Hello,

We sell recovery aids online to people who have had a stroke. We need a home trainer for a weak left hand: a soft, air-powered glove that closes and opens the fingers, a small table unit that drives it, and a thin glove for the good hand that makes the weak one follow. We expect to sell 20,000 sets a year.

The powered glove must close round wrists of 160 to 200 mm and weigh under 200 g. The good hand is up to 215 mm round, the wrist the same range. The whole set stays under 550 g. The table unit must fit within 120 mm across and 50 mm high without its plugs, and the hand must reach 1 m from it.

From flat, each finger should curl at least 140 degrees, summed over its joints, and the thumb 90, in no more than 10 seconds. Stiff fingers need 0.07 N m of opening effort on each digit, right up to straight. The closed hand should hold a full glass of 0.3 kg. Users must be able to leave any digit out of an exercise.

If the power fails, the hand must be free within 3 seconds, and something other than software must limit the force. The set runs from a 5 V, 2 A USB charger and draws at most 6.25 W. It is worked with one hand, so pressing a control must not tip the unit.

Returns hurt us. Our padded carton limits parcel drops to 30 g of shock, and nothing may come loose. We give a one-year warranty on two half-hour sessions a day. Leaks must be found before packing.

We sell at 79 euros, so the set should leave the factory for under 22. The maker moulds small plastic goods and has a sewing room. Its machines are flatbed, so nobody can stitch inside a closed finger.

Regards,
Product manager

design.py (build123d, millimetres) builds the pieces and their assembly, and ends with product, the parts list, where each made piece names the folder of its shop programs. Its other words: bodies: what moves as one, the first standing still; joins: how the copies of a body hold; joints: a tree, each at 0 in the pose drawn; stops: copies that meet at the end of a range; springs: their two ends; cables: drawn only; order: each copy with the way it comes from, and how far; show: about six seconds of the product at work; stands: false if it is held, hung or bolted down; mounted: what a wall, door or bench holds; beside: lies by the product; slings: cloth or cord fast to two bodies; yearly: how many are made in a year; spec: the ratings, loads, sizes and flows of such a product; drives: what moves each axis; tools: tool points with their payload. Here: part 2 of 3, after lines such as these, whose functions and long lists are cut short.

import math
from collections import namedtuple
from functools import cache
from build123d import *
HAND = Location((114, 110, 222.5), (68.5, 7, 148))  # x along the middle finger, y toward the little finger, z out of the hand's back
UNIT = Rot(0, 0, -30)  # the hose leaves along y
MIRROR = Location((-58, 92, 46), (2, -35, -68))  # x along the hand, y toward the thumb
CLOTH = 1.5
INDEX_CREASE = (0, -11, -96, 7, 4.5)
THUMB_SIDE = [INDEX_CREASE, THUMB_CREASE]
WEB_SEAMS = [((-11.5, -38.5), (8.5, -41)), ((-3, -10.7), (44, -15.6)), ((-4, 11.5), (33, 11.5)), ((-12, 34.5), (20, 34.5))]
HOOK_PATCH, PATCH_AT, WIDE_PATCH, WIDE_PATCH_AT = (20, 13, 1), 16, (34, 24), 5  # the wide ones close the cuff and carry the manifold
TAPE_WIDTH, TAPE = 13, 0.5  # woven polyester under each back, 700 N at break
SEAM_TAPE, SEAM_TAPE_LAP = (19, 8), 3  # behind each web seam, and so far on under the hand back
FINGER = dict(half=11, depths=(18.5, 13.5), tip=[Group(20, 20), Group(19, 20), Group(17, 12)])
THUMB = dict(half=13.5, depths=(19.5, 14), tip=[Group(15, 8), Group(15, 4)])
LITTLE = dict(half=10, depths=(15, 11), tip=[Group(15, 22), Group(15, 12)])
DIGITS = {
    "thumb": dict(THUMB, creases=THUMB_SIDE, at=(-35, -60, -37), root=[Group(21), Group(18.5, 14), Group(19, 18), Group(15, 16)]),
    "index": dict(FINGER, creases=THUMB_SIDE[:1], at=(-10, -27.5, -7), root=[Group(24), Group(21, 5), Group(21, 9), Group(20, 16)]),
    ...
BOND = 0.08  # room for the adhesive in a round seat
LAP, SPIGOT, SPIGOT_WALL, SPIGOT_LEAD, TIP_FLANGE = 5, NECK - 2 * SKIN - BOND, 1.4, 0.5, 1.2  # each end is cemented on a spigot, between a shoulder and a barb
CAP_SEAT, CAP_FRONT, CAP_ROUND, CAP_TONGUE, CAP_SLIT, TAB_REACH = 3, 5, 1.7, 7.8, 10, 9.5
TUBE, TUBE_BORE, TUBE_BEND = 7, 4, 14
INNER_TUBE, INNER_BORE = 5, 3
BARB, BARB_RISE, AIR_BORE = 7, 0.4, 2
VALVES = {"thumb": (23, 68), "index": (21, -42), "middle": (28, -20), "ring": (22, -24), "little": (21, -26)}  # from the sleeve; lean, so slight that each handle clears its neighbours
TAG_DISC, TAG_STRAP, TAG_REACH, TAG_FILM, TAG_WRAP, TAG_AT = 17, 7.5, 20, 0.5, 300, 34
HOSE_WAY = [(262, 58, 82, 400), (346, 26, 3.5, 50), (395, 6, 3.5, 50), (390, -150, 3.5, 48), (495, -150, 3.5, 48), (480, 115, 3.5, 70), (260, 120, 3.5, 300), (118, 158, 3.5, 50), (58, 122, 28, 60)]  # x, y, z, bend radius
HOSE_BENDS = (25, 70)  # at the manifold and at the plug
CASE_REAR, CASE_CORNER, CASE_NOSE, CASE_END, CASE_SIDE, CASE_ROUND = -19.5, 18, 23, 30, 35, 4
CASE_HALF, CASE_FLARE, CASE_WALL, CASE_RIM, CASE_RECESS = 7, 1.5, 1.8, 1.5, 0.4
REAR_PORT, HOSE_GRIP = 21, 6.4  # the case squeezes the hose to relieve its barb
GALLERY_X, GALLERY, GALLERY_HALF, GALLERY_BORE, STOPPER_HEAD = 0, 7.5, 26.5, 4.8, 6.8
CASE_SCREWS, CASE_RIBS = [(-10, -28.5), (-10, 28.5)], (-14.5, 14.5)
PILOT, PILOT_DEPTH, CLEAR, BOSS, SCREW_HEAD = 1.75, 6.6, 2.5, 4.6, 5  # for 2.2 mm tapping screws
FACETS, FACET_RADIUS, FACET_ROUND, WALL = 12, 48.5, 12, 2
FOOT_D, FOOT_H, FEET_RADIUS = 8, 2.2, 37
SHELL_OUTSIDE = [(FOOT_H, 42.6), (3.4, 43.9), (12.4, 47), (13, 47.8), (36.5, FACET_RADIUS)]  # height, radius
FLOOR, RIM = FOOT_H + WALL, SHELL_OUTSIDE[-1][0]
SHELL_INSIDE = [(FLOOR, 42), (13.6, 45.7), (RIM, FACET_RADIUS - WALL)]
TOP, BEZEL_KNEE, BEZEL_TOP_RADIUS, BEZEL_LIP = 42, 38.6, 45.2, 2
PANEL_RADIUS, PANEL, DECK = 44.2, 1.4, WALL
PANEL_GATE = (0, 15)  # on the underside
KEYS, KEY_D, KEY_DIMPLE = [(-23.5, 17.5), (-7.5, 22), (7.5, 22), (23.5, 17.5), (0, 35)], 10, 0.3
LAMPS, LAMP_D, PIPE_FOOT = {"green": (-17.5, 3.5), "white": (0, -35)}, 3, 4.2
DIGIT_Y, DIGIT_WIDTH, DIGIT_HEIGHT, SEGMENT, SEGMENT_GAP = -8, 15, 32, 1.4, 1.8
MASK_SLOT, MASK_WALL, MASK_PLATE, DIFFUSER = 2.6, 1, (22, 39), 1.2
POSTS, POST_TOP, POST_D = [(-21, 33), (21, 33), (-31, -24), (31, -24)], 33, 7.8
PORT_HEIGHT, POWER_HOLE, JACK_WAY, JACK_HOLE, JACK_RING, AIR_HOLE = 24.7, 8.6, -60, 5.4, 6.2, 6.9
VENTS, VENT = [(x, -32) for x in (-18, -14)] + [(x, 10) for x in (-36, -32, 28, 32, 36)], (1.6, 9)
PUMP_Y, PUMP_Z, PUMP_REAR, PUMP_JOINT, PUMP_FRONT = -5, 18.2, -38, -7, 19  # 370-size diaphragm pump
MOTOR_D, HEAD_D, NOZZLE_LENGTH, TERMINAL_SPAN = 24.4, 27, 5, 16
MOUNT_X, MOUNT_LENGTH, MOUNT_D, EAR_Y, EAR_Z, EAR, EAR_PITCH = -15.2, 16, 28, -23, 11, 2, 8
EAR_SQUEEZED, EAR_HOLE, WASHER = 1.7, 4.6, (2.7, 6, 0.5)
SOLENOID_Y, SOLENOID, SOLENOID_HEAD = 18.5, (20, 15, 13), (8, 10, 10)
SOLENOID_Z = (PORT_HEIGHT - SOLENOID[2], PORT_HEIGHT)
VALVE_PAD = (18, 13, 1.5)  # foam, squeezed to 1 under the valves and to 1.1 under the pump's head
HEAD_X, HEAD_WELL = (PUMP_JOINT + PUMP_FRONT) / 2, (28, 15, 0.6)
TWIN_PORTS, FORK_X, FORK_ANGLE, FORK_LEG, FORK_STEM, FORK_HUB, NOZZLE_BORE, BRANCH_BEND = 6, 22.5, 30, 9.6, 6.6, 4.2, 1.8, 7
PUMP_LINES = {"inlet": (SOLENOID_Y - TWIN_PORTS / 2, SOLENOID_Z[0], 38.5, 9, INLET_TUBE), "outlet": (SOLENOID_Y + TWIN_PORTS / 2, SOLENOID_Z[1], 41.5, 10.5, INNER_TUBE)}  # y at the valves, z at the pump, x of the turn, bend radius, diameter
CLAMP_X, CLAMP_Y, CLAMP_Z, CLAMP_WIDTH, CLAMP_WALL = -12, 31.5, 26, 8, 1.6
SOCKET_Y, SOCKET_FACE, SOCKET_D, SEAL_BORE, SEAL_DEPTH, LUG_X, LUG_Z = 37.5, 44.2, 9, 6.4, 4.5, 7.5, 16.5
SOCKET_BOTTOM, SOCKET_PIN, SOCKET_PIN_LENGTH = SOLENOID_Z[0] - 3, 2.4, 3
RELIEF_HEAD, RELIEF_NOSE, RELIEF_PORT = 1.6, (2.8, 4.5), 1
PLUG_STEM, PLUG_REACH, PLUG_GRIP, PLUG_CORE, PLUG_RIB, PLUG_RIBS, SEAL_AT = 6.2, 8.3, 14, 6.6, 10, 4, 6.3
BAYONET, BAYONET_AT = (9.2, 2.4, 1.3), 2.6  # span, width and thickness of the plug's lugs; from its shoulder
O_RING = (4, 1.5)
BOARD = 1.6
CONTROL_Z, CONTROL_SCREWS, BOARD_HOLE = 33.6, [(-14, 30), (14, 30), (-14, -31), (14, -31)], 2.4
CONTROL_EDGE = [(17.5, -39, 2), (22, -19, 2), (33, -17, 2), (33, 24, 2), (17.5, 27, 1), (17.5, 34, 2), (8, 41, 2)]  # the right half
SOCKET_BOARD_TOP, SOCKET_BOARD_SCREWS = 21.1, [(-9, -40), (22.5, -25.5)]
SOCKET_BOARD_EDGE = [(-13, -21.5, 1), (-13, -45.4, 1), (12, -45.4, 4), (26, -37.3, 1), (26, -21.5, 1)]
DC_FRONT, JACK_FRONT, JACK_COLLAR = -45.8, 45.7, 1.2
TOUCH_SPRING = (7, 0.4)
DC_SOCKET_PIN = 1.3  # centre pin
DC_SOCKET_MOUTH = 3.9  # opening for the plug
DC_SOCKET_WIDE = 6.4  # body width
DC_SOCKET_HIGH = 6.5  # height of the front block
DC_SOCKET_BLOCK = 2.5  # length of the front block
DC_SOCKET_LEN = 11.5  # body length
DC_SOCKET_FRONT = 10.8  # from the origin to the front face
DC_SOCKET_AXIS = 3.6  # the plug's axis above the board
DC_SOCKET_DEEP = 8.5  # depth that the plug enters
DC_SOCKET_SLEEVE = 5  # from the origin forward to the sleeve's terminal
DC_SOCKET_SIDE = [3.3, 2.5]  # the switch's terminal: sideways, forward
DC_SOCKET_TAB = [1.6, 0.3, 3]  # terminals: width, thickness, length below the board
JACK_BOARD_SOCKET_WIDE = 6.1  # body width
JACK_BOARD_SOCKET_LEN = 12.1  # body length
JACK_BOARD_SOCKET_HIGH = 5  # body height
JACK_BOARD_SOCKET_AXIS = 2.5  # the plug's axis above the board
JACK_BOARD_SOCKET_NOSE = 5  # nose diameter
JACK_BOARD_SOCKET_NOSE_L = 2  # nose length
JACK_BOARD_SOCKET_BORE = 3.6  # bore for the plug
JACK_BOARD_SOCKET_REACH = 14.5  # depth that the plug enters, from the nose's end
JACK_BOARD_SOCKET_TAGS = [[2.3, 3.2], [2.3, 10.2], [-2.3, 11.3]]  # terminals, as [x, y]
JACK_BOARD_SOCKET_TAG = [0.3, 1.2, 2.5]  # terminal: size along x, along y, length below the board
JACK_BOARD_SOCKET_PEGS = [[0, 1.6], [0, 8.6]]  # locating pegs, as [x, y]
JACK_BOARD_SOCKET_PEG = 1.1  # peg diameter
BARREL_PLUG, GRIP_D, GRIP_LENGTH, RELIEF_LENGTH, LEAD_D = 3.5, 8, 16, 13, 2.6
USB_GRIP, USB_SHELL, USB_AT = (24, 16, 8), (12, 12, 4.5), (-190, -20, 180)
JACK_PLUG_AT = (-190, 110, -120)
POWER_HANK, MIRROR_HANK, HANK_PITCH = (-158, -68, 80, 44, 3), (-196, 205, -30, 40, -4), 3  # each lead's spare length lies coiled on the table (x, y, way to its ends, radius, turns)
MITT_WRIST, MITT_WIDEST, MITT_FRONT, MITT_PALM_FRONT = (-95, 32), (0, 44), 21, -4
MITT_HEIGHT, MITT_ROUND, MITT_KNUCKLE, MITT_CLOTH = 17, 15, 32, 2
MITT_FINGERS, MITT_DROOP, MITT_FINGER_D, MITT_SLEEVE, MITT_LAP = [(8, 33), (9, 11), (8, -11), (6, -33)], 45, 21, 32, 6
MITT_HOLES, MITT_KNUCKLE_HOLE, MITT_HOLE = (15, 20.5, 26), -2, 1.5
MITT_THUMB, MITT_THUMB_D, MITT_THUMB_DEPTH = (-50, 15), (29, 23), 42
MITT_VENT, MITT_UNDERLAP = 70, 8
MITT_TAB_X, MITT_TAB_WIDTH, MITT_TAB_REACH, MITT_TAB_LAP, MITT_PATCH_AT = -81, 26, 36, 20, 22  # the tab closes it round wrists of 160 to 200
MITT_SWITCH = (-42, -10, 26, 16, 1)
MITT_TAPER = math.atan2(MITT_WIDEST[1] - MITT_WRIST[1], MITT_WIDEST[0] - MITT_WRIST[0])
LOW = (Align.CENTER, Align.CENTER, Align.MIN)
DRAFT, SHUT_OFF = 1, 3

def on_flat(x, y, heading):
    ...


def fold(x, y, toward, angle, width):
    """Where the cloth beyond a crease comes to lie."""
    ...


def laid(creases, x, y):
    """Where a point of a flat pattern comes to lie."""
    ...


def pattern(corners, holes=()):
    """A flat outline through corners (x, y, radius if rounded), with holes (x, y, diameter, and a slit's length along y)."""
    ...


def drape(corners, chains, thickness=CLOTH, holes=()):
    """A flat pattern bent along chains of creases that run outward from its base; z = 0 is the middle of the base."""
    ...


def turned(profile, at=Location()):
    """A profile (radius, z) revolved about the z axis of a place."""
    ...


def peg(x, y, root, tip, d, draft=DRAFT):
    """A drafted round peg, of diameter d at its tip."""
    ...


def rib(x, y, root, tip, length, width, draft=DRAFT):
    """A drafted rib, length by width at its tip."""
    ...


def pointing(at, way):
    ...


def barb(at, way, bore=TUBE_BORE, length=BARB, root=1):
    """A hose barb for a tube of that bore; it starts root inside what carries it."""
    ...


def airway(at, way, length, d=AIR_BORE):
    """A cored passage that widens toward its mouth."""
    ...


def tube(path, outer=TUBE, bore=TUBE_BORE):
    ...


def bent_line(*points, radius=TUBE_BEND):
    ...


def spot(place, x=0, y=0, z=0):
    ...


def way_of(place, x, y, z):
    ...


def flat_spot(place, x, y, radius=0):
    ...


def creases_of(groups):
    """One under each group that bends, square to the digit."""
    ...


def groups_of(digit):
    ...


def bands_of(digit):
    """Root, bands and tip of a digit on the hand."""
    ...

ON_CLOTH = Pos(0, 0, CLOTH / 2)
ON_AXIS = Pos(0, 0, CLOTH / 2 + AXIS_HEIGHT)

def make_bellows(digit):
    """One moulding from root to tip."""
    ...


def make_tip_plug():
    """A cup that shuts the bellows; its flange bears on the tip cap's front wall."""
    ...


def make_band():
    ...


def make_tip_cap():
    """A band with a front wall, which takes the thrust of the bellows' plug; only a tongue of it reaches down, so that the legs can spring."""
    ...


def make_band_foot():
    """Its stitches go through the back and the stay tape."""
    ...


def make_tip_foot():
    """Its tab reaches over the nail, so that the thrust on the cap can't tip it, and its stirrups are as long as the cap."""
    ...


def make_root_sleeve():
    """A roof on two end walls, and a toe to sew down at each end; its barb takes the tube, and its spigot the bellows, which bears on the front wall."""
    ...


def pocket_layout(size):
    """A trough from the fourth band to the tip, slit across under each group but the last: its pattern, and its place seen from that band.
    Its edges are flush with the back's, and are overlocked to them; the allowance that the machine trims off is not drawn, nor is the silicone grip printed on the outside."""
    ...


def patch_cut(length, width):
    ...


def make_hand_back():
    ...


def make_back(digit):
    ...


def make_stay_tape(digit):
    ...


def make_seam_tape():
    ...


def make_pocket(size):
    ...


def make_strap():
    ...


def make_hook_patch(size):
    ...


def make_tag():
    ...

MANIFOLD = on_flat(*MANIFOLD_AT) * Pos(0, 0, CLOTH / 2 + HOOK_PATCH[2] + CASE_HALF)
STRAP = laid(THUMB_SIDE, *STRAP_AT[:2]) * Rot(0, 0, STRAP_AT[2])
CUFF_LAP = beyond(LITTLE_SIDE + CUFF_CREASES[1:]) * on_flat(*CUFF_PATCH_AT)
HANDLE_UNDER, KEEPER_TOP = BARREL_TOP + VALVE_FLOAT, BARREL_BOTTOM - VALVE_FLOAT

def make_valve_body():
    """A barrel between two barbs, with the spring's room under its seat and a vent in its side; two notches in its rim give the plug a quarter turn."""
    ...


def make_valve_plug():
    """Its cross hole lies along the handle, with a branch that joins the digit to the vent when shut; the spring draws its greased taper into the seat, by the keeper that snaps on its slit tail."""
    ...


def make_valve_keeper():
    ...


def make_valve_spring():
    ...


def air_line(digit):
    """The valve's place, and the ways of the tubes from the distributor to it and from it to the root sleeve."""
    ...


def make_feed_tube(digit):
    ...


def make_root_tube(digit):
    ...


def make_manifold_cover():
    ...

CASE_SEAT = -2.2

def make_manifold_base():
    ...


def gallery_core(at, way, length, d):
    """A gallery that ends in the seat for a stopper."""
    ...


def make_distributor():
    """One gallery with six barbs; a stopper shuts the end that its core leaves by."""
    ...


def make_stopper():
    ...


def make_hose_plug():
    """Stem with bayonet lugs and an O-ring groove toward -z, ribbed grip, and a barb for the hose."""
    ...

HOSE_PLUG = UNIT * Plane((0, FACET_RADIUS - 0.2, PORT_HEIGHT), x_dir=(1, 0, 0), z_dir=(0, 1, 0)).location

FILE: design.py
def make_hose():
    case = HAND * MANIFOLD
    corners = [spot(case, CASE_REAR - 8, REAR_PORT), *[corner[:3] for corner in HOSE_WAY], spot(HOSE_PLUG, z=PLUG_GRIP + BARB + 14)]
    radii = [HOSE_BENDS[0], *[corner[3] for corner in HOSE_WAY], HOSE_BENDS[1]]
    return tube(bent_line(spot(case, GALLERY_X - GALLERY / 2 - 0.2, REAR_PORT), *corners, spot(HOSE_PLUG, z=PLUG_GRIP + 0.1), radius=radii))


# ================================================================ The pump unit

def faceted(*levels):
    """A twelve-sided body through levels (height, radius to the facets)."""
    wires = []
    for z, radius in levels:
        with BuildSketch() as outline:
            RegularPolygon(radius, FACETS, major_radius=False, rotation=180 / FACETS)
            fillet(outline.vertices(), FACET_ROUND + radius - FACET_RADIUS)
        wires.append(Pos(0, 0, z) * outline.sketch.face().outer_wire())
    return Solid.make_loft(wires, ruled=True)


JACK_HEIGHT = SOCKET_BOARD_TOP + JACK_BOARD_SOCKET_AXIS
MOUNT_SCREWS = [(MOUNT_X + side * EAR_PITCH / 2, EAR_Y) for side in (-1, 1)]
SHELL_BOSSES = ([(x, y, EAR_Z + EAR_SQUEEZED) for x, y in MOUNT_SCREWS] + [(x, y, SOCKET_BOARD_TOP - BOARD) for x, y in SOCKET_BOARD_SCREWS]
                + [(CLAMP_X, CLAMP_Y, CLAMP_Z)] + [(side * LUG_X, SOCKET_Y, LUG_Z) for side in (-1, 1)])


JACK_PORT = Rot(0, 0, JACK_WAY) * pointing((FACET_RADIUS - 0.4, 0, JACK_HEIGHT), (-1, 0, 0))  # z runs into the wall


def wall_port(side):
    """The cored hole for the power plug (-1), or for the hose plug (1), whose lugs go in upright and turn behind the wall."""
    start, depth = (0, side * (FACET_RADIUS - 4.5), PORT_HEIGHT), 6
    if side < 0:
        return airway(start, (0, side, 0), depth, POWER_HOLE)
    keyway = Plane(start, x_dir=(0, 0, 1), z_dir=(0, 1, 0)).location * rib(0, 0, depth, 0, BAYONET[0] + 0.3, BAYONET[1] + 0.3)
    return airway(start, (0, side, 0), depth, AIR_HOLE) + keyway


def jack_hole():
    sink = (JACK_RING - JACK_HOLE) / 2
    return turned([(0, -1), (JACK_RING / 2 + 1, -1), (JACK_HOLE / 2, sink), (JACK_HOLE / 2, 2 * WALL), (0, 2 * WALL)], JACK_PORT)


def boss_hollows(more=0):
    """The tall bosses are cored from below."""
    return [peg(x, y, FOOT_H, top - PILOT_DEPTH - 1.5 + more, 2 + more, DRAFT * 0.6) for x, y, top in SHELL_BOSSES if top > EAR_Z + EAR]


def shell_moulding():
    into_wall = faceted(*[(z - 0.5, r + 0.5) for z, r in SHELL_INSIDE])
    with BuildPart() as shell:
        add(faceted(*SHELL_OUTSIDE))
        add(faceted(*SHELL_INSIDE), mode=Mode.SUBTRACT)
        # The well under the pump's head, posts for the bezel, bosses, the pump's cradle, the bed of its ear and the valves' fences
        add(rib(HEAD_X, PUMP_Y, FLOOR, FLOOR - HEAD_WELL[2], *HEAD_WELL[:2], 70), mode=Mode.SUBTRACT)
        for x, y in POSTS:
            add(peg(x, y, FLOOR - 0.1, POST_TOP, POST_D, DRAFT * 0.6))
            tie = Rot(0, 0, math.degrees(math.atan2(y, x))) * rib(math.hypot(x, y) + 6, 0, FLOOR - 0.1, POST_TOP - 10, 6, 0.9)
            add(tie & into_wall)
        add(rib(BAYONET[0] / 2 - 0.2, SOCKET_FACE + 1.7, FLOOR, PORT_HEIGHT - BAYONET[1] / 2 - 0.1, 1.2, 2.4) & into_wall)  # ends the hose plug's quarter turn
        for x, y, top in SHELL_BOSSES:
            add(peg(x, y, FLOOR - 0.1, top, BOSS - 0.2, DRAFT * 0.6))
        add(peg(0, SOCKET_Y, FLOOR - 0.1, SOCKET_BOTTOM - 0.2, BOSS + 0.6))  # takes the air socket's pin
        add(peg(0, SOCKET_Y, SOCKET_BOTTOM - 0.2, FLOOR, SOCKET_PIN + 0.15, DRAFT / 2), mode=Mode.SUBTRACT)
        cradle = Pos(MOUNT_X, PUMP_Y, PUMP_Z) * Solid.make_cylinder(MOUNT_D / 2, 2 * MOUNT_LENGTH, Plane.YZ.offset(-MOUNT_LENGTH))
        for x, _ in MOUNT_SCREWS:
            for side in (-1, 1):
                add(rib(x, PUMP_Y + side * 9.5, FLOOR - 0.1, EAR_Z - 1, 1.2, 7).cut(cradle))
            add(rib(x, EAR_Y, FLOOR - 0.1, EAR_Z, 1.2, WASHER[1] + 1))
        add(rib(MOUNT_X, EAR_Y, FLOOR - 0.1, EAR_Z, MOUNT_LENGTH - 1, 1.2))
        for x in (CLAMP_X - 8, CLAMP_X + 4):
            add(rib(x + 1, SOLENOID_Y + SOLENOID[1] / 2 + 0.9, FLOOR - 0.1, SOLENOID_Z[0], 3, 1.2))
        for x, y in POSTS:
            add(peg(x, y, FOOT_H, POST_TOP - WALL, SCREW_HEAD, DRAFT * 0.6), mode=Mode.SUBTRACT)
        with Locations(*[(x, y, POST_TOP) for x, y in POSTS]):
            Cylinder(CLEAR / 2, 3 * WALL, mode=Mode.SUBTRACT)
        for x, y, top in SHELL_BOSSES:
            add(peg(x, y, top, max(top - PILOT_DEPTH, FLOOR), PILOT - 0.1, DRAFT / 2), mode=Mode.SUBTRACT)
        add(boss_hollows(), mode=Mode.SUBTRACT)
        with BuildSketch(Plane.XY.offset(FOOT_H)):
            with Locations(*VENTS):
                SlotOverall(VENT[1], VENT[0], rotation=90)
        extrude(amount=WALL + 0.5, mode=Mode.SUBTRACT)
        for side in (-1, 1):
            add(wall_port(side), mode=Mode.SUBTRACT)
    return shell.part


def make_shell():
    with BuildPart() as shell:
        add(shell_moulding())
        add(jack_hole(), mode=Mode.SUBTRACT)
    return shell.part


DECK_TOP = TOP - PANEL
CONTROL_TOP = CONTROL_Z + BOARD
MASK_FOOT = CONTROL_TOP + 0.3  # mask and light pipes hang from the panel, clear of the board


def make_bezel():
    """The bevelled rim, and under the panel a deck that carries the control board."""
    lip = FACET_RADIUS - WALL - 0.2
    with BuildPart() as bezel:
        add(faceted((RIM, FACET_RADIUS + 0.1), (BEZEL_KNEE, FACET_RADIUS - 0.1), (TOP, BEZEL_TOP_RADIUS)))
        add(faceted((RIM - BEZEL_LIP, lip - 0.1), (RIM, lip)))
        add(faceted((RIM - BEZEL_LIP, lip - 1.2), (BEZEL_KNEE - 0.6, lip - 1.3), (DECK_TOP - DECK, lip - 2.6)), mode=Mode.SUBTRACT)
        add(faceted((DECK_TOP, PANEL_RADIUS + 0.1), (TOP, PANEL_RADIUS + 0.2)), mode=Mode.SUBTRACT)
        # Bosses and windows
        for places, end in ((POSTS, POST_TOP), (CONTROL_SCREWS, CONTROL_TOP)):
            for x, y in places:
                add(peg(x, y, DECK_TOP - DECK + 0.1, end, BOSS))
                add(peg(x, y, end, min(end + PILOT_DEPTH, DECK_TOP), PILOT, DRAFT / 2), mode=Mode.SUBTRACT)
        with BuildSketch(Plane.XY.offset(DECK_TOP)):
            with Locations(*KEYS):
                Circle(TOUCH_SPRING[0] / 2 + 0.6)
            with Locations(*LAMPS.values(), PANEL_GATE):
                Circle(PIPE_FOOT / 2 + 0.1)
            with Locations((0, DIGIT_Y)):
                RectangleRounded(MASK_PLATE[0] + 0.3, MASK_PLATE[1] + 0.3, 2)
                SlotOverall(MASK_PLATE[0] + 3, 5)  # room for the gate's vestige
        extrude(amount=-DECK, mode=Mode.SUBTRACT)
    return bezel.part


SEGMENTS = ([(0, DIGIT_Y + k * DIGIT_HEIGHT / 2, 0, DIGIT_WIDTH) for k in (1, 0, -1)]
            + [(i * DIGIT_WIDTH / 2, DIGIT_Y + k * DIGIT_HEIGHT / 4, 90, DIGIT_HEIGHT / 2) for i in (-1, 1) for k in (1, -1)])  # x, y, way, length


def segments(width, longer=0):
    with BuildSketch() as bars:
        for x, y, way, length in SEGMENTS:
            with Locations((x, y)):
                SlotOverall(length - 2 * SEGMENT_GAP + longer, width, rotation=way)
    return bars.sketch


def make_touch_panel():
    """Dimples lead the finger to the keys; the digit and the lamps shine through windows."""
    with BuildPart() as panel:
        add(faceted((DECK_TOP, PANEL_RADIUS), (TOP, PANEL_RADIUS - 0.05)))
        extrude(Pos(0, 0, DECK_TOP) * segments(SEGMENT + 0.2, 0.2), PANEL, mode=Mode.SUBTRACT)
        with Locations(*[(x, y, DECK_TOP) for x, y in LAMPS.values()]):
            Cylinder(LAMP_D / 2 + 0.1, PANEL, align=LOW, mode=Mode.SUBTRACT)
        for x, y in KEYS:
            add(peg(x, y, TOP, TOP - KEY_DIMPLE, KEY_D - 0.6, 45), mode=Mode.SUBTRACT)
    return panel.part


def make_digit_diffuser():
    with BuildPart() as diffuser:
        with BuildSketch(Plane.XY.offset(DECK_TOP)):
            with Locations((0, DIGIT_Y)):
                RectangleRounded(*MASK_PLATE, 2)
        extrude(amount=-DIFFUSER, taper=DRAFT)
        extrude(Pos(0, 0, DECK_TOP) * segments(SEGMENT), PANEL, taper=DRAFT)
    return diffuser.part


def make_light_mask():
    """A white, reflecting well for each segment's lamp."""
    top = DECK_TOP - DIFFUSER
    with BuildPart() as mask:
        with BuildSketch(Plane.XY.offset(top)):
            with Locations((0, DIGIT_Y)):
                RectangleRounded(*MASK_PLATE, 2)
        extrude(amount=-MASK_WALL, taper=DRAFT)
        for x, y, way, length in SEGMENTS:
            with BuildSketch(Plane.XY.offset(top - MASK_WALL)):
                with Locations((x, y)):
                    SlotOverall(length - 5, MASK_SLOT + 2.4 * MASK_WALL, rotation=way)
            extrude(amount=MASK_FOOT - top + MASK_WALL, taper=DRAFT)
        extrude(Pos(0, 0, top) * segments(MASK_SLOT, -3.8), MASK_FOOT - top, taper=DRAFT, mode=Mode.SUBTRACT)
    return mask.part


def make_light_pipe():
    """It hangs over its lamp, with its shoulder on the panel's adhesive."""
    foot, well = PIPE_FOOT / 2, LAMP_D / 2 - 0.2
    with BuildPart() as pipe:
        add(turned([(0, CONTROL_TOP + 1.2), (well, CONTROL_TOP + 1.2), (well, MASK_FOOT), (foot, MASK_FOOT), (foot, DECK_TOP), (LAMP_D / 2, DECK_TOP), (LAMP_D / 2, TOP), (0, TOP)]))
    return pipe.part


def make_touch_spring():
    with BuildPart() as spring:
        with BuildSketch(Plane.XY.offset(CONTROL_TOP)):
            Circle(TOUCH_SPRING[0] / 2)
            Circle(TOUCH_SPRING[0] / 2 - TOUCH_SPRING[1], mode=Mode.SUBTRACT)
        extrude(amount=DECK_TOP - CONTROL_TOP)
    return spring.part


def make_air_pump():
    """Motor, head, inlet below and outlet above, along x."""
    with BuildPart() as pump:
        add(turned([(0, PUMP_REAR - 1.5), (3, PUMP_REAR - 1.5), (3, PUMP_REAR), (MOTOR_D / 2 - 0.8, PUMP_REAR), (MOTOR_D / 2, PUMP_REAR + 0.8), (MOTOR_D / 2, PUMP_JOINT), (HEAD_D / 2, PUMP_JOINT),
                    (HEAD_D / 2, PUMP_FRONT - 1), (HEAD_D / 2 - 1, PUMP_FRONT), (0, PUMP_FRONT)], Rot(0, 90, 0)))
        for z in SOLENOID_Z:
            add(barb((PUMP_FRONT, 0, z - PUMP_Z), (1, 0, 0), INNER_BORE, NOZZLE_LENGTH))
            add(airway((PUMP_FRONT, 0, z - PUMP_Z), (1, 0, 0), NOZZLE_LENGTH, NOZZLE_BORE), mode=Mode.SUBTRACT)
        with Locations(*[(PUMP_REAR - 1, side * TERMINAL_SPAN / 2, 0) for side in (-1, 1)]):
            Box(3, 0.4, 2)
    return pump.part


def make_pump_mount():
    """A rubber sleeve on the motor's front, clear of the control board's sockets; two bosses stand through its ear, and washers seat on them."""
    ear = PUMP_Y - EAR_Y + 4.5
    with BuildPart() as mount:
        with BuildSketch(Plane.YZ):
            Circle(MOUNT_D / 2)
            with Locations((0, EAR_Z - PUMP_Z)):
                Rectangle(ear, EAR, align=(Align.MAX, Align.MIN))
            Circle(0.97 * MOTOR_D / 2, mode=Mode.SUBTRACT)
        extrude(amount=MOUNT_LENGTH / 2, both=True)
        with Locations(*[(x - MOUNT_X, y - PUMP_Y, EAR_Z - PUMP_Z) for x, y in MOUNT_SCREWS]):
            Cylinder(EAR_HOLE / 2, EAR, align=LOW, mode=Mode.SUBTRACT)
    return mount.part


def make_solenoid_valve():
    """Three ways: the common port along y, and twin ports along x, of which the one at -y is open at rest."""
    (length, width, height), (head, head_width, _) = SOLENOID, SOLENOID_HEAD
    with BuildPart() as valve:
        with Locations((-(head + length) / 2, 0, 0)):
            Box(length, width, height)
            Box(length - 3, width, height - 2, mode=Mode.SUBTRACT)
            Cylinder(height / 2 - 1.2, length - 1, rotation=(0, 90, 0))
        Box(*SOLENOID_HEAD)
        for at, way in (*[((head / 2, side * TWIN_PORTS / 2, 0), (1, 0, 0)) for side in (-1, 1)], ((0, head_width / 2, 0), (0, 1, 0))):
            add(barb(at, way, INNER_BORE, NOZZLE_LENGTH))
            add(airway(at, way, NOZZLE_LENGTH, NOZZLE_BORE), mode=Mode.SUBTRACT)
    return valve.part


def make_valve_pad():
    with BuildPart() as pad:
        extrude(pattern(patch_cut(*VALVE_PAD[:2])[0]), VALVE_PAD[2] / 2, both=True)
    return pad.part


def make_valve_clamp():
    top, web = SOLENOID_Z[1] + SOLENOID[2] / 2, SOLENOID_Y + SOLENOID[1] / 2 + 0.1
    with BuildPart() as clamp:
        with BuildSketch(Plane.YZ.offset(CLAMP_X)):
            Polygon((SOLENOID_Y - 5, top), (web, top), (web + 0.2, CLAMP_Z), (CLAMP_Y + 3.5, CLAMP_Z), (CLAMP_Y + 3.5, CLAMP_Z + CLAMP_WALL), (web + 0.2 + CLAMP_WALL, CLAMP_Z + CLAMP_WALL),
                    (web + CLAMP_WALL, top + CLAMP_WALL), (SOLENOID_Y - 5, top + CLAMP_WALL), align=None)
        extrude(amount=CLAMP_WIDTH / 2, both=True, taper=DRAFT * 0.6)
        with Locations((CLAMP_X, CLAMP_Y, CLAMP_Z)):
            Cylinder(CLEAR / 2, 2 * CLAMP_WALL, mode=Mode.SUBTRACT)
    return clamp.part


SOCKET_TOP, SOCKET_GALLERY = PORT_HEIGHT + 6.6, 6.8


def air_socket_cores():
    """The gallery, the seal's bore and the barb's."""
    floor, seal = SOLENOID_Z[0] - 1.5, SEAL_BORE / 2
    bore = [(0, 0), (seal + 0.4, 0), (seal, 0.6), (seal, SEAL_DEPTH), (AIR_BORE / 2, SEAL_DEPTH), (AIR_BORE / 2, SOCKET_FACE - SOCKET_Y), (0, SOCKET_FACE - SOCKET_Y)]
    return [gallery_core((0, SOCKET_Y, floor), (0, 0, 1), SOCKET_TOP - floor, 3.4), [turned(bore, pointing((0, SOCKET_FACE, PORT_HEIGHT), (0, -1, 0)))],
            [airway((0, SOCKET_Y, PORT_HEIGHT), (0, -1, 0), SOCKET_GALLERY / 2 + NOZZLE_LENGTH, 1.4)]]


def make_air_socket():
    """Joins the pressure valve to the bore that the hose plug seals in; two lugs and a pin in the floor take the plug's push."""
    with BuildPart() as socket:
        with Locations((0, SOCKET_Y, SOCKET_BOTTOM)):
            Cylinder(SOCKET_GALLERY / 2, SOCKET_TOP - SOCKET_BOTTOM, align=LOW)
        add(turned([(0, 0), (SOCKET_PIN / 2, 0), (SOCKET_PIN / 2, 0.4 - SOCKET_PIN_LENGTH), (SOCKET_PIN / 2 - 0.4, -SOCKET_PIN_LENGTH), (0, -SOCKET_PIN_LENGTH)], Pos(0, SOCKET_Y, SOCKET_BOTTOM)))
        with Locations((0, (SOCKET_Y + 0.5 + SOCKET_FACE) / 2, PORT_HEIGHT)):
            Cylinder(SOCKET_D / 2, SOCKET_FACE - SOCKET_Y - 0.5, rotation=(90, 0, 0))
        with BuildSketch(Plane.YZ):
            with Locations((SOCKET_Y, LUG_Z + EAR / 2)):
                Rectangle(SOCKET_GALLERY - 0.4, EAR + 0.16)
        extrude(amount=LUG_X + 3, both=True, taper=DRAFT * 0.6)
        add(barb((0, SOCKET_Y - SOCKET_GALLERY / 2, PORT_HEIGHT), (0, -1, 0), INNER_BORE, NOZZLE_LENGTH))
        for cores in air_socket_cores():
            add(cores, mode=Mode.SUBTRACT)
        with Locations(*[(side * LUG_X, SOCKET_Y, LUG_Z) for side in (-1, 1)]):
            Cylinder(CLEAR / 2, 3 * EAR, mode=Mode.SUBTRACT)
    return socket.part


def make_relief_valve():
    """A cartridge in the mouth of the air socket's gallery; its poppet is shut, and it blows off sideways."""
    seat, (nose, reach) = (GALLERY_BORE - BOND) / 2, RELIEF_NOSE
    with BuildPart() as valve:
        add(turned([(0, RELIEF_HEAD), (STOPPER_HEAD / 2, RELIEF_HEAD), (STOPPER_HEAD / 2, 0), (seat, 0), (seat, -1.9), (seat - 0.3, -2.2), (nose / 2, -2.2), (nose / 2, -reach),
                    (RELIEF_PORT / 2, -reach), (RELIEF_PORT / 2, 1 - reach), (0, 1 - reach)]))
        with Locations((0, 0, RELIEF_HEAD / 2)):
            Cylinder(RELIEF_PORT / 2, STOPPER_HEAD + 1, rotation=(0, 90, 0), mode=Mode.SUBTRACT)
    return valve.part


def fork_leg(side):
    return Vector(-math.cos(math.radians(FORK_ANGLE)), 0, side * math.sin(math.radians(FORK_ANGLE)))


def make_y_connector():
    arms = [((1, 0, 0), FORK_STEM), (fork_leg(1), FORK_LEG), (fork_leg(-1), FORK_LEG)]
    with BuildPart() as fork:
        Sphere(FORK_HUB / 2, rotation=(90, 0, 90))
        for way, length in arms:
            add(barb((0, 0, 0), way, INNER_BORE, length, root=0))
        Sphere(FORK_HUB / 4, rotation=(90, 0, 90), mode=Mode.SUBTRACT)
        for way, length in arms:
            add(airway((0, 0, 0), way, length, NOZZLE_BORE), mode=Mode.SUBTRACT)
    return fork.part


def make_branch_tube():
    """From a solenoid valve's port to a leg of its Y connector."""
    rise, leg = SOLENOID[2] / 2, fork_leg(1)
    return tube(bent_line((SOLENOID_HEAD[0] / 2 + 0.1 - FORK_X, 0, rise), leg * (rise / leg.Z), leg * (FORK_LEG - NOZZLE_LENGTH), radius=BRANCH_BEND), INNER_TUBE, INNER_BORE)


def make_pump_tube(line):
    y, z, turn, radius, outer = PUMP_LINES[line]
    return tube(bent_line((PUMP_FRONT + 0.1, PUMP_Y, z), (turn, PUMP_Y, z), (turn, y, PUMP_Z), (FORK_X + FORK_STEM - NOZZLE_LENGTH, y, PUMP_Z), radius=radius), outer, INNER_BORE)


def make_socket_tube():
    return tube(Edge.make_line((0, SOLENOID_Y + SOLENOID_HEAD[1] / 2 + 0.1), (0, SOCKET_Y - SOCKET_GALLERY / 2 - 0.1)), INNER_TUBE, INNER_BORE)


CONTROL_OUTLINE = CONTROL_EDGE + [(-x, y, r) for x, y, r in CONTROL_EDGE[::-1]]
DC_SOCKET = on_flat(0, DC_FRONT + DC_SOCKET_FRONT, 0)
DC_TAGS = [(0, 0), (0, -DC_SOCKET_SLEEVE), (DC_SOCKET_SIDE[0], -DC_SOCKET_SIDE[1])]
JACK_SOCKET = Rot(0, 0, JACK_WAY + 90) * Pos(0, -JACK_FRONT, 0)
DC_TAG_HOLE, JACK_TAG_HOLE, JACK_PEG_HOLE = 1.8, 1.6, 1.2


def make_control_board():
    with BuildPart() as board:
        extrude(pattern(CONTROL_OUTLINE, [(x, y, BOARD_HOLE) for x, y in CONTROL_SCREWS]), BOARD, dir=(0, 0, 1))
    return board.part


def make_socket_board():
    holes = [(x, y, BOARD_HOLE) for x, y in SOCKET_BOARD_SCREWS]
    holes += [(*flat_spot(DC_SOCKET, *tag), DC_TAG_HOLE) for tag in DC_TAGS] + [(*flat_spot(JACK_SOCKET, *tag), JACK_TAG_HOLE) for tag in JACK_BOARD_SOCKET_TAGS]
    holes += [(*flat_spot(JACK_SOCKET, *at), JACK_PEG_HOLE) for at in JACK_BOARD_SOCKET_PEGS]
    with BuildPart() as board:
        extrude(pattern(SOCKET_BOARD_EDGE, holes), BOARD, dir=(0, 0, 1))
    return board.part


def make_dc_socket_body():
    back = DC_SOCKET_LEN - DC_SOCKET_FRONT
    with BuildPart() as body:
        with Locations((0, DC_SOCKET_BLOCK / 2 - DC_SOCKET_FRONT, DC_SOCKET_HIGH / 2)):
            Box(DC_SOCKET_WIDE, DC_SOCKET_BLOCK, DC_SOCKET_HIGH)
        with Locations((0, back, DC_SOCKET_AXIS / 2)):
            Box(DC_SOCKET_WIDE, DC_SOCKET_LEN - 1, DC_SOCKET_AXIS, align=(Align.CENTER, Align.MAX, Align.CENTER))
        with Locations(Location((0, back, DC_SOCKET_AXIS), (90, 0, 0))):
            Cylinder(0.9 * (DC_SOCKET_HIGH - DC_SOCKET_AXIS), DC_SOCKET_LEN - 1, align=(Align.CENTER, Align.CENTER, Align.MIN))  # round back
        with Locations(Location((0, -DC_SOCKET_FRONT, DC_SOCKET_AXIS), (90, 0, 0))):
            Cylinder(DC_SOCKET_MOUTH / 2, DC_SOCKET_DEEP, align=(Align.CENTER, Align.CENTER, Align.MAX), mode=Mode.SUBTRACT)
        side, ahead = DC_SOCKET_SIDE
        with Locations((side, -ahead, 0)):
            Box(2 * DC_SOCKET_TAB[1], DC_SOCKET_TAB[0], 2 * DC_SOCKET_TAB[2], mode=Mode.SUBTRACT)  # room for the switch's terminal
    return body.part


def make_dc_socket_metal():
    wide, thick, long = DC_SOCKET_TAB
    side, ahead = DC_SOCKET_SIDE
    with BuildPart() as metal:
        with Locations(Location((0, DC_SOCKET_DEEP - DC_SOCKET_FRONT, DC_SOCKET_AXIS), (90, 0, 0))):
            Cylinder(DC_SOCKET_PIN / 2, DC_SOCKET_DEEP - 1, align=(Align.CENTER, Align.CENTER, Align.MIN))
            fillet(metal.edges().group_by(Axis.Y)[0], 0.3 * DC_SOCKET_PIN)
        with Locations((0, 0, -long / 2), (0, -DC_SOCKET_SLEEVE, -long / 2)):
            Box(wide, thick, long)
        with Locations((side, -ahead, 0)):
            Box(thick, wide, 2 * long)
    return metal.part


def make_jack_board_socket_body():
    with BuildPart() as body:
        with Locations((0, JACK_BOARD_SOCKET_LEN / 2, JACK_BOARD_SOCKET_HIGH / 2)):
            Box(JACK_BOARD_SOCKET_WIDE, JACK_BOARD_SOCKET_LEN, JACK_BOARD_SOCKET_HIGH)
        chamfer(body.edges().filter_by(Axis.Y).group_by(Axis.Z)[-1], 0.06 * JACK_BOARD_SOCKET_HIGH)
        with Locations(Location((0, 0, JACK_BOARD_SOCKET_AXIS), (90, 0, 0))):
            Cylinder(JACK_BOARD_SOCKET_NOSE / 2, JACK_BOARD_SOCKET_NOSE_L, align=(Align.CENTER, Align.CENTER, Align.MIN))
        with Locations(Location((0, -JACK_BOARD_SOCKET_NOSE_L, JACK_BOARD_SOCKET_AXIS), (90, 0, 0))):
            Cylinder(JACK_BOARD_SOCKET_BORE / 2, JACK_BOARD_SOCKET_REACH, align=(Align.CENTER, Align.CENTER, Align.MAX), mode=Mode.SUBTRACT)
        with Locations(*[(x, y, 0) for x, y in JACK_BOARD_SOCKET_PEGS]):
            Cylinder(JACK_BOARD_SOCKET_PEG / 2, 1, align=(Align.CENTER, Align.CENTER, Align.MAX))
    return body.part


def make_jack_board_socket_tags():
    along_x, along_y, long = JACK_BOARD_SOCKET_TAG
    with BuildPart() as tags:
        with Locations(*[(x, y, 0) for x, y in JACK_BOARD_SOCKET_TAGS]):
            Box(along_x, along_y, long, align=(Align.CENTER, Align.CENTER, Align.MAX))
    return tags.part

def plug_grip():
    """The moulded grip of a lead's plug, with its ribbed strain relief, along z."""
    profile = [(0, 0), (GRIP_D / 2, 0), (GRIP_D / 2, GRIP_LENGTH - 4)]
    for k in range(5):
        z, r = GRIP_LENGTH + k * RELIEF_LENGTH / 5, GRIP_D / 2 - 0.4 - 0.3 * k
        profile += [(r, z), (r - 0.7, z), (r - 0.7, z + 1), (r - 0.1, z + 1)]
    return turned(profile + [(LEAD_D / 2 + 0.7, GRIP_LENGTH + RELIEF_LENGTH), (0, GRIP_LENGTH + RELIEF_LENGTH)])


def make_power_plug():
    with BuildPart() as plug:
        add(plug_grip())
        add(turned([(DC_SOCKET_PIN / 2, 0), (BARREL_PLUG / 2, 0), (BARREL_PLUG / 2, 0.3 - DC_SOCKET_DEEP), (DC_SOCKET_PIN / 2, 0.3 - DC_SOCKET_DEEP)]))
    return plug.part


def make_jack_plug():
    with BuildPart() as plug:
        add(plug_grip())
        add(turned([(0, JACK_COLLAR), (2, JACK_COLLAR), (2, 0), (BARREL_PLUG / 2, 0), (BARREL_PLUG / 2, -9), (1.2, -10.5), (1.55, -12.5), (0.6, -14), (0, -14)], Pos(0, 0, -JACK_COLLAR)))
    return plug.part


def make_usb_plug():
    with BuildPart() as plug:
        Box(*USB_GRIP, align=(Align.MIN, Align.CENTER, Align.CENTER))
        fillet(plug.edges().filter_by(Axis.X), 2.4)
        with Locations((USB_GRIP[0] + USB_SHELL[0] / 2, 0, 0)):
            Box(*USB_SHELL)
    return plug.part


def make_screw():
    """TAPPING 2.2x6.5."""
    with BuildPart() as screw:
        add(turned([(0, -6.5), (0.2, -6.5), (1.1, -4.74), (1.1, 0), (2.1, 0), (2.1, 1.06), (1.4, 1.83), (0, 1.83)]))
        with Locations((0, 0, 1.83)):
            Box(2.2, 0.5, 2, mode=Mode.SUBTRACT)
            Box(0.5, 2.2, 2, mode=Mode.SUBTRACT)
    return screw.part


def make_washer():
    """ISO7089 M2.5."""
    with BuildPart() as washer:
        with BuildSketch():
            Circle(WASHER[1] / 2)
            Circle(WASHER[0] / 2, mode=Mode.SUBTRACT)
        extrude(amount=WASHER[2])
    return washer.part


def make_o_ring():
    with BuildPart() as ring:
        Torus((O_RING[0] + O_RING[1]) / 2, O_RING[1] / 2)
    return ring.part


def make_foot():
    with BuildPart() as foot:
        add(turned([(0, -FOOT_H), (0.42 * FOOT_D, -FOOT_H), (FOOT_D / 2, 0), (0, 0)]))
    return foot.part


# ================================================================ The mirror glove

def mitt_side(x):
    return MITT_WRIST[1] + math.tan(MITT_TAPER) * (x - MITT_WRIST[0])


def mitt_form(front, grow, underlap=0):
    """Half of the hand's form above z = 0, sloping down over the knuckles; it runs on past the wrist and below the seam."""
    wrist, wide, run = MITT_WRIST[0], MITT_WIDEST[1], 1 / math.tan(math.radians(MITT_DROOP))
    vent, slopes = wrist + MITT_VENT, {1: math.tan(MITT_TAPER) + underlap / MITT_VENT, -1: math.tan(MITT_TAPER)}
    rear, top, deep, nose = wrist - 30, MITT_HEIGHT + grow, -40, front + grow / math.sin(math.radians(MITT_DROOP))
    with BuildPart() as form:
        with BuildSketch(Plane.XZ) as side:
            Polygon((rear, deep), (nose - deep * run, deep), (nose - top * run, top), (rear, top), align=None)
            fillet(side.vertices().group_by(Axis.Y)[-1].sort_by(Axis.X)[-1], MITT_KNUCKLE + grow)
        extrude(amount=2 * wide, both=True)
        with BuildSketch(Plane.XY.offset(deep)):
            Polygon(*[(x, way * (mitt_side(vent) + slopes[way] * (x - vent) + grow * math.hypot(1, slopes[way]))) for x, way in ((rear, 1), (rear, -1), (100, -1), (100, 1))], align=None)
        extrude(amount=top - deep, mode=Mode.INTERSECT)
        fillet(form.edges().filter_by(lambda e: abs(e.center().Y) > 1 and e.center().X > rear + 1 and e.center().Z > deep + 1), MITT_ROUND + grow)
        split(bisect_by=Plane.XY.offset(-5))
    return form.part


def finger_place(x, y):
    return Pos(x, y, 0) * Rot(0, MITT_DROOP, 0)


def mirror_back_form(grow):
    with BuildPart() as form:
        add(mitt_form(MITT_FRONT, grow))
        for x, y in MITT_FINGERS:
            radius = MITT_FINGER_D / 2 + grow
            with BuildSketch(Plane(finger_place(x, y))):
                with BuildLine():
                    flank = Line((MITT_FINGER_D, radius), (0, radius))
                    fade = TangentArc(flank @ 1, (-MITT_FINGER_D - 1.5 * grow, 0), tangent=flank % 1)
                    Polyline(fade @ 1, (MITT_FINGER_D, 0), flank @ 0)
                make_face()
            revolve(axis=Axis((x, y, 0), way_of(finger_place(x, y), 1, 0, 0)))
    return form.part


def mirror_palm_form(grow):
    x, y = MITT_THUMB
    with BuildPart() as form:
        add(mitt_form(MITT_PALM_FRONT, grow, MITT_UNDERLAP))
        add(turned([(0, 0), (MITT_THUMB_D[0] / 2 + grow, 0), (MITT_THUMB_D[1] / 2 + grow, MITT_THUMB_DEPTH + 3), (0, MITT_THUMB_DEPTH + 3)], Pos(x, -y, 0)))
        fillet(form.edges(Select.NEW), 4 - grow)
    return form.part


def mitt_half(form):
    with BuildPart() as half:
        add(form(MITT_CLOTH))
        add(form(0), mode=Mode.SUBTRACT)
        with Locations((MITT_WRIST[0], 0, 0)):
            Box(200, 200, MITT_THUMB_DEPTH, align=(Align.MIN, Align.CENTER, Align.MIN), mode=Mode.INTERSECT)
    return half.part


KNUCKLE_HOLES = [finger_place(x, y) * Pos(MITT_KNUCKLE_HOLE, 0, MITT_FINGER_D / 2 + MITT_CLOTH) for x, y in MITT_FINGERS]


def make_mirror_back():
    with BuildPart() as back:
        add(mitt_half(mirror_back_form))
        with Locations(*KNUCKLE_HOLES):
            Cylinder(MITT_HOLE / 2, 4 * MITT_CLOTH, mode=Mode.SUBTRACT)
    return back.part


def make_mirror_palm():
    return mitt_half(mirror_palm_form)


MITT_RADIUS = (MITT_FINGER_D - MITT_CLOTH) / 2


def mirror_sleeve_cut():
    """A perforated finger sleeve, cut on the slant where it is tucked under the back; its seam lies underneath."""
    half = math.pi * MITT_RADIUS - 0.5
    slant = MITT_RADIUS / math.tan(math.radians(MITT_DROOP))
    edge = [(slant * math.cos(s / MITT_RADIUS) - MITT_LAP, s) for s in (half * (k / 6 - 1) for k in range(13))]
    roll = half - 0.8
    holes = [(x, 0, MITT_HOLE) for x in MITT_HOLES]
    return edge + [(MITT_SLEEVE, half), (MITT_SLEEVE, -half)], [[(0, 0.4, 90, math.degrees((2 * roll + 0.8) / MITT_RADIUS) - 5, 2 * roll + 0.8 - math.radians(5) * MITT_RADIUS)]], MITT_CLOTH, holes


def make_mirror_sleeve():
    return drape(*mirror_sleeve_cut())


def mirror_tab_cut():
    """Sewn to the palm only, it wraps the vent and hooks on the back's loops; it is pressed shut against the table or the other arm."""
    half, turn = MITT_TAB_WIDTH / 2, math.pi * (MITT_HEIGHT + MITT_CLOTH + (CLOTH + HOOK_PATCH[2]) / 2)
    corners = [(-MITT_TAB_REACH, -half, half - 1), (turn + MITT_TAB_LAP, -half, 2), (turn + MITT_TAB_LAP, half, 2), (-MITT_TAB_REACH, half, half - 1)]
    return corners, [[(turn / 2, 0, 0, 180, turn)]]


def make_mirror_tab():
    return drape(*mirror_tab_cut())


def make_palm_switch():
    with BuildPart() as switch:
        with BuildSketch():
            RectangleRounded(*MITT_SWITCH[2:4], 3)
        extrude(amount=MITT_SWITCH[4])
    return switch.part


# ================================================================ Assembly

def station(digit, k):
    """A digit's k-th band; 0 is its root, and -1 its tip."""
    return HAND * bands_of(digit)[k]


def on_digit(digit, x, y=0):
    """Where a point of a digit's back comes to lie."""
    return station(digit, 0) * laid(creases_of(groups_of(digit)), x, y)


def sleeve_on_finger():
    _, _, _, _, width = crease = mirror_sleeve_cut()[1][0][0]
    start = crease[1] - width / 2
    return Pos(0, 0, MITT_RADIUS) * fold(0, start / 2, 90, math.degrees(-start / MITT_RADIUS), -start).inverse()


FINGERS = ["index", "middle", "ring"]
BANDS = [(digit, k) for digit in DIGITS for k in range(1, len(bands_of(digit)) - 1)]
FLIP = Rot(180, 0, 0)
SCREWS = ([HAND * MANIFOLD * Pos(x, y, CASE_SEAT) * FLIP for x, y in CASE_SCREWS]
          + [UNIT * Pos(x, y, top + grip) for (x, y, top), grip in zip(SHELL_BOSSES, (WASHER[2], WASHER[2], BOARD, BOARD, CLAMP_WALL, EAR, EAR))]
          + [UNIT * Pos(x, y, CONTROL_Z) * FLIP for x, y in CONTROL_SCREWS] + [UNIT * Pos(x, y, POST_TOP - WALL) * FLIP for x, y in POSTS])
POWER_PLUG = UNIT * pointing((0, DC_FRONT, PORT_HEIGHT), (0, -1, 0))
USB_PLUG = Pos(0, 0, USB_GRIP[2] / 2) * on_flat(*USB_AT)
JACK_PLUG = Pos(0, 0, GRIP_D / 2) * on_flat(*JACK_PLUG_AT) * Rot(0, -90, 0)
PALM_SWITCH = MIRROR * Pos(MITT_SWITCH[0], MITT_SWITCH[1], -MITT_HEIGHT)
MIRROR_TAB = MIRROR * on_flat(MITT_TAB_X, -mitt_side(MITT_TAB_X), -90 - math.degrees(MITT_TAPER)) * Pos(-MITT_ROUND - 1, 0, MITT_HEIGHT + MITT_CLOTH + HOOK_PATCH[2] + CLOTH / 2)
UNDER_CLOTH = Pos(0, 0, -(CLOTH + TAPE) / 2)
SEAM_TAPES = [HAND * laid(THUMB_SIDE, x, y) * Rot(0, 0, math.degrees(math.atan2(v - y, u - x))) * Pos(-SEAM_TAPE_LAP, 0, 0) * UNDER_CLOTH for (x, y), (u, v) in WEB_SEAMS]
FORKS = [UNIT * Pos(FORK_X, y, PUMP_Z) for y, *_ in PUMP_LINES.values()]

if __name__ == "__main__":
    band, sewn_foot, cap, tip_foot, sleeve = make_band(), make_band_foot(), make_tip_cap(), make_tip_foot(), make_root_sleeve()
    screw, washer, wide_patch = make_screw(), make_washer(), make_hook_patch(WIDE_PATCH)
    tip_plug, pocket, seam_tape, patch = make_tip_plug(), make_pocket(FINGER), make_seam_tape(), make_hook_patch(HOOK_PATCH)
    valve_body, valve_plug, keeper, valve_spring = make_valve_body(), make_valve_plug(), make_valve_keeper(), make_valve_spring()
    solenoid, fork, branch_tube, pad, spring = make_solenoid_valve(), make_y_connector(), make_branch_tube(), make_valve_pad(), make_touch_spring()
    light_pipe, foot, mirror_sleeve = make_light_pipe(), make_foot(), make_mirror_sleeve()
    valves = [HAND * air_line(digit)[0] for digit in DIGITS]
    tag_place = valves[0] * Pos(-TAG_AT, 0, 0) * Rot(-VALVES["thumb"][1], 0, 0) * Rot(0, 0, 90) * Pos(0, 0, (TUBE + TAG_FILM) / 2 - 0.1)
    on_socket_board = UNIT * Pos(0, 0, SOCKET_BOARD_TOP)

    assembly = Compound(children=[
        UNIT * make_shell(),  # Shell-1
        UNIT * make_bezel(),  # Bezel-1
        UNIT * make_touch_panel(),  # Touch panel-1
        UNIT * make_digit_diffuser(),  # Digit diffuser-1
        UNIT * make_light_mask(),  # Light mask-1
        UNIT * Pos(*LAMPS["green"]) * light_pipe,  # Green light pipe-1
        UNIT * Pos(*LAMPS["white"]) * light_pipe,  # White light pipe-1
        *[UNIT * Pos(*key) * spring for key in KEYS],  # Touch spring
        UNIT * Pos(0, 0, CONTROL_Z) * make_control_board(),  # Control board-1
        on_socket_board * Pos(0, 0, -BOARD) * make_socket_board(),  # Socket board-1
        on_socket_board * DC_SOCKET * make_dc_socket_body(),  # Power socket-1
        on_socket_board * DC_SOCKET * make_dc_socket_metal(),  # Power socket contacts-1
        on_socket_board * JACK_SOCKET * make_jack_board_socket_body(),  # Jack socket-1
        on_socket_board * JACK_SOCKET * make_jack_board_socket_tags(),  # Jack socket tags-1
        UNIT * Pos(0, PUMP_Y, PUMP_Z) * make_air_pump(),  # Air pump-1
        UNIT * Pos(MOUNT_X, PUMP_Y, PUMP_Z) * make_pump_mount(),  # Pump mount-1
        UNIT * Pos(0, SOLENOID_Y, SOLENOID_Z[0]) * solenoid,  # Suction solenoid valve-1
        UNIT * Pos(0, SOLENOID_Y, SOLENOID_Z[1]) * solenoid,  # Pressure solenoid valve-1
        UNIT * Pos(-(SOLENOID_HEAD[0] + SOLENOID[0]) / 2, SOLENOID_Y, FLOOR + VALVE_PAD[2] / 2) * pad,  # Valve pad-1
        UNIT * Pos(HEAD_X, PUMP_Y, FLOOR - HEAD_WELL[2] + VALVE_PAD[2] / 2) * pad,  # Valve pad-2
        UNIT * make_valve_clamp(),  # Valve clamp-1
        UNIT * make_air_socket(),  # Air socket-1
        *[place * fork for place in FORKS],  # Y connector
        *[place * Rot(roll, 0, 0) * branch_tube for place in FORKS for roll in (180, 0)],  # Branch tube
        UNIT * make_pump_tube("inlet"),  # Pump inlet tube-1
        UNIT * make_pump_tube("outlet"),  # Pump outlet tube-1
        UNIT * Pos(0, 0, PORT_HEIGHT) * make_socket_tube(),  # Socket tube-1
        UNIT * Pos(0, SOCKET_Y, SOCKET_TOP) * make_relief_valve(),  # Relief valve-1
        *[UNIT * Rot(0, 0, 90 * k) * Pos(FEET_RADIUS, 0, FOOT_H) * foot for k in range(4)],  # Foot
        *[place * screw for place in SCREWS],  # Screw
        *[UNIT * Pos(x, y, EAR_Z + EAR_SQUEEZED) * washer for x, y in MOUNT_SCREWS],  # Washer
        POWER_PLUG * make_power_plug(),  # Power plug-1
        USB_PLUG * make_usb_plug(),  # USB plug-1
        HOSE_PLUG * make_hose_plug(),  # Hose plug-1
        HOSE_PLUG * Pos(0, 0, -SEAL_AT) * make_o_ring(),  # O-ring-1
        Location() * make_hose(),  # Hose-1
        HAND * MANIFOLD * make_manifold_base(),  # Manifold base-1
        HAND * MANIFOLD * make_manifold_cover(),  # Manifold cover-1
        HAND * MANIFOLD * Pos(GALLERY_X, 0, 0) * make_distributor(),  # Distributor-1
        HAND * MANIFOLD * pointing((GALLERY_X, GALLERY_HALF, 0), (0, 1, 0)) * make_stopper(),  # Stopper-1
        *[place * valve_body for place in valves],  # Valve body
        *[place * valve_plug for place in valves],  # Valve plug
        *[place * keeper for place in valves],  # Valve keeper
        *[place * Pos(0, 0, KEEPER_TOP) * valve_spring for place in valves],  # Valve spring
        HAND * make_feed_tube("thumb"),  # Thumb feed tube-1
        HAND * make_feed_tube("index"),  # Index feed tube-1
        HAND * make_feed_tube("middle"),  # Middle feed tube-1
        HAND * make_feed_tube("ring"),  # Ring feed tube-1
        HAND * make_feed_tube("little"),  # Little feed tube-1
        HAND * make_root_tube("thumb"),  # Thumb root tube-1
        HAND * make_root_tube("index"),  # Index root tube-1
        HAND * make_root_tube("middle"),  # Middle root tube-1
        HAND * make_root_tube("ring"),  # Ring root tube-1
        HAND * make_root_tube("little"),  # Little root tube-1
        tag_place * make_tag(),  # Tag-1
        *[HAND * bands_of(digit)[0] * ON_CLOTH * sleeve for digit in DIGITS],  # Root sleeve
        *[station(digit, k) * ON_CLOTH * sewn_foot for digit, k in BANDS],  # Band foot
        *[station(digit, k) * ON_CLOTH * band for digit, k in BANDS],  # Band
        *[station(digit, -1) * ON_CLOTH * tip_foot for digit in DIGITS],  # Tip foot
        *[station(digit, -1) * ON_CLOTH * cap for digit in DIGITS],  # Tip cap
        *[station(digit, -1) * ON_AXIS * pointing((CAP_SEAT - TIP_FLANGE, 0, 0), (-1, 0, 0)) * tip_plug for digit in DIGITS],  # Tip plug
        station("thumb", 0) * make_bellows("thumb"),  # Thumb bellows-1
        station("index", 0) * make_bellows("index"),  # Index bellows-1
        station("middle", 0) * make_bellows("middle"),  # Middle bellows-1
        station("ring", 0) * make_bellows("ring"),  # Ring bellows-1
        station("little", 0) * make_bellows("little"),  # Little bellows-1
        HAND * make_hand_back(),  # Hand back-1
        HAND * fold(*INDEX_CREASE) * make_back("thumb"),  # Thumb back-1
        HAND * fold(*INDEX_CREASE) * make_back("index"),  # Index back-1
        HAND * make_back("middle"),  # Middle back-1
        HAND * make_back("ring"),  # Ring back-1
        HAND * make_back("little"),  # Little back-1
        station("thumb", 0) * UNDER_CLOTH * make_stay_tape("thumb"),  # Thumb stay tape-1
        station("index", 0) * UNDER_CLOTH * make_stay_tape("index"),  # Index stay tape-1
        station("middle", 0) * UNDER_CLOTH * make_stay_tape("middle"),  # Middle stay tape-1
        station("ring", 0) * UNDER_CLOTH * make_stay_tape("ring"),  # Ring stay tape-1
        station("little", 0) * UNDER_CLOTH * make_stay_tape("little"),  # Little stay tape-1
        *[place * seam_tape for place in SEAM_TAPES],  # Seam tape
        station("thumb", 4) * pocket_layout(THUMB)[1] * make_pocket(THUMB),  # Thumb pocket-1
        *[station(digit, 4) * pocket_layout(FINGER)[1] * pocket for digit in FINGERS],  # Finger pocket
        station("little", 4) * pocket_layout(LITTLE)[1] * make_pocket(LITTLE),  # Little pocket-1
        HAND * STRAP * Pos(0, 0, CLOTH + HOOK_PATCH[2]) * make_strap(),  # Strap-1
        HAND * STRAP * Pos(PATCH_AT, 0, (CLOTH + HOOK_PATCH[2]) / 2) * patch,  # Hook patch-1
        HAND * MANIFOLD * Pos(WIDE_PATCH_AT, 0, -CASE_HALF - HOOK_PATCH[2] / 2) * Rot(0, 0, 90) * wide_patch,  # Wide hook patch-1
        HAND * CUFF_LAP * Pos(0, 0, -(CLOTH + HOOK_PATCH[2]) / 2) * wide_patch,  # Wide hook patch-2
        MIRROR * make_mirror_back(),  # Mirror glove back-1
        MIRROR * FLIP * make_mirror_palm(),  # Mirror glove palm-1
        *[MIRROR * finger_place(x, y) * sleeve_on_finger() * mirror_sleeve for x, y in MITT_FINGERS],  # Mirror glove sleeve
        MIRROR_TAB * make_mirror_tab(),  # Mirror glove tab-1
        MIRROR_TAB * Pos(-MITT_PATCH_AT, 0, -(CLOTH + HOOK_PATCH[2]) / 2) * patch,  # Hook patch-2
        PALM_SWITCH * make_palm_switch(),  # Palm switch-1
        JACK_PLUG * make_jack_plug(),  # Jack plug-1
    ])


# ================================================================ The product

def made(name, material, finish, **more):
    return {name: {"folder": name.lower().replace(" ", "_"), "material": material, "finish": finish, **more}}


def bought(name, what, material, finish, **more):
    return {name: {"bought": what, "material": material, "finish": finish, **more}}


def heading(place, x, y, z):
    return [round(v, 4) for v in way_of(place, x, y, z)]


def point(place, x=0, y=0, z=0):
    return [round(v, 2) for v in spot(place, x, y, z)]


def put(copies, place=None, way=(0, 0, 1), travel=30):
    copies = [copies] if isinstance(copies, str) else copies
    return {"put": copies, "from": heading(place, *way), "travel": travel} if place else {"put": copies}


def numbers(name, *ks):
    return [f"{name}-{k}" for k in ks]


def wire(d, colour, place, *points, body="frame"):
    """A lead through points, each passed in the direction from the one before to the one after."""
    at = [spot(place, *p) for p in points]
    ways = [(at[min(k + 1, len(at) - 1)] - at[max(k - 1, 0)]).normalized() for k in range(len(at))]
    return {"d": d, "finish": colour, "through": [[body, [round(v, 2) for v in p], [round(v, 3) for v in w]] for p, w in zip(at, ways)]}


def hank(x, y, way, radius, turns):
    """The points of a coiled lead, eight to a turn, from its top turn down to the table; negative turns run clockwise."""
    steps = 8 * abs(turns)
    return [point(on_flat(x, y, way + 360 * turns * k / steps), radius, 0, HANK_PITCH * (0.5 + abs(turns) * (1 - k / steps))) for k in range(steps + 1)]


BLACK, CREAM, WHITE, RUBBER = "#1c1c1e plastic", "#f3dcc6 plastic", "#f4f4f2 plastic", "black rubber"
ORANGE_CLOTH, BLACK_CLOTH = "#fa8a1c fabric", "#1b1a1a fabric"
DC_NAME, JACK_NAME = "DC barrel socket 3.5 x 1.35, for boards, 12 V 2.5 A", "audio jack socket for boards 3.5 mm, stereo, 5 mm high"
SOLENOID_NAME = "miniature 3/2 universal solenoid air valve 5 V 0.15 A, -90 to 160 kPa on any port"
POCKETS = {"thumb": "Thumb pocket-1", **{digit: f"Finger pocket-{k}" for k, digit in enumerate(FINGERS, 1)}, "little": "Little pocket-1"}
pieces = {
    **made("Shell", "ABS", CREAM), **made("Bezel", "ABS", "#a9623c paint"), **made("Touch panel", "PC", "#cfd0da plastic"),
    **made("Digit diffuser", "PC", "#ffffff plastic"), **made("Light mask", "ABS", WHITE), **made("Pump mount", "rubber NR", RUBBER),
    **made("Valve clamp", "ABS", BLACK), **made("Air socket", "ABS", WHITE), **made("Stopper", "ABS", WHITE), **made("Hose plug", "acetal (POM)", WHITE),
    **made("Control board", "FR4", "green"), **made("Socket board", "FR4", "green"),
    **made("Manifold base", "ABS", BLACK), **made("Manifold cover", "ABS", "#38383a plastic"), **made("Distributor", "ABS", WHITE),
    **made("Valve body", "ABS", WHITE), **made("Valve plug", "acetal (POM)", WHITE), **made("Valve keeper", "acetal (POM)", WHITE),
    **made("Valve spring", "stainless steel 304", "stainless steel"), **made("Valve pad", "foam", "#303032 foam"),
    **made("Root sleeve", "ABS", BLACK), **made("Tip plug", "ABS", BLACK),
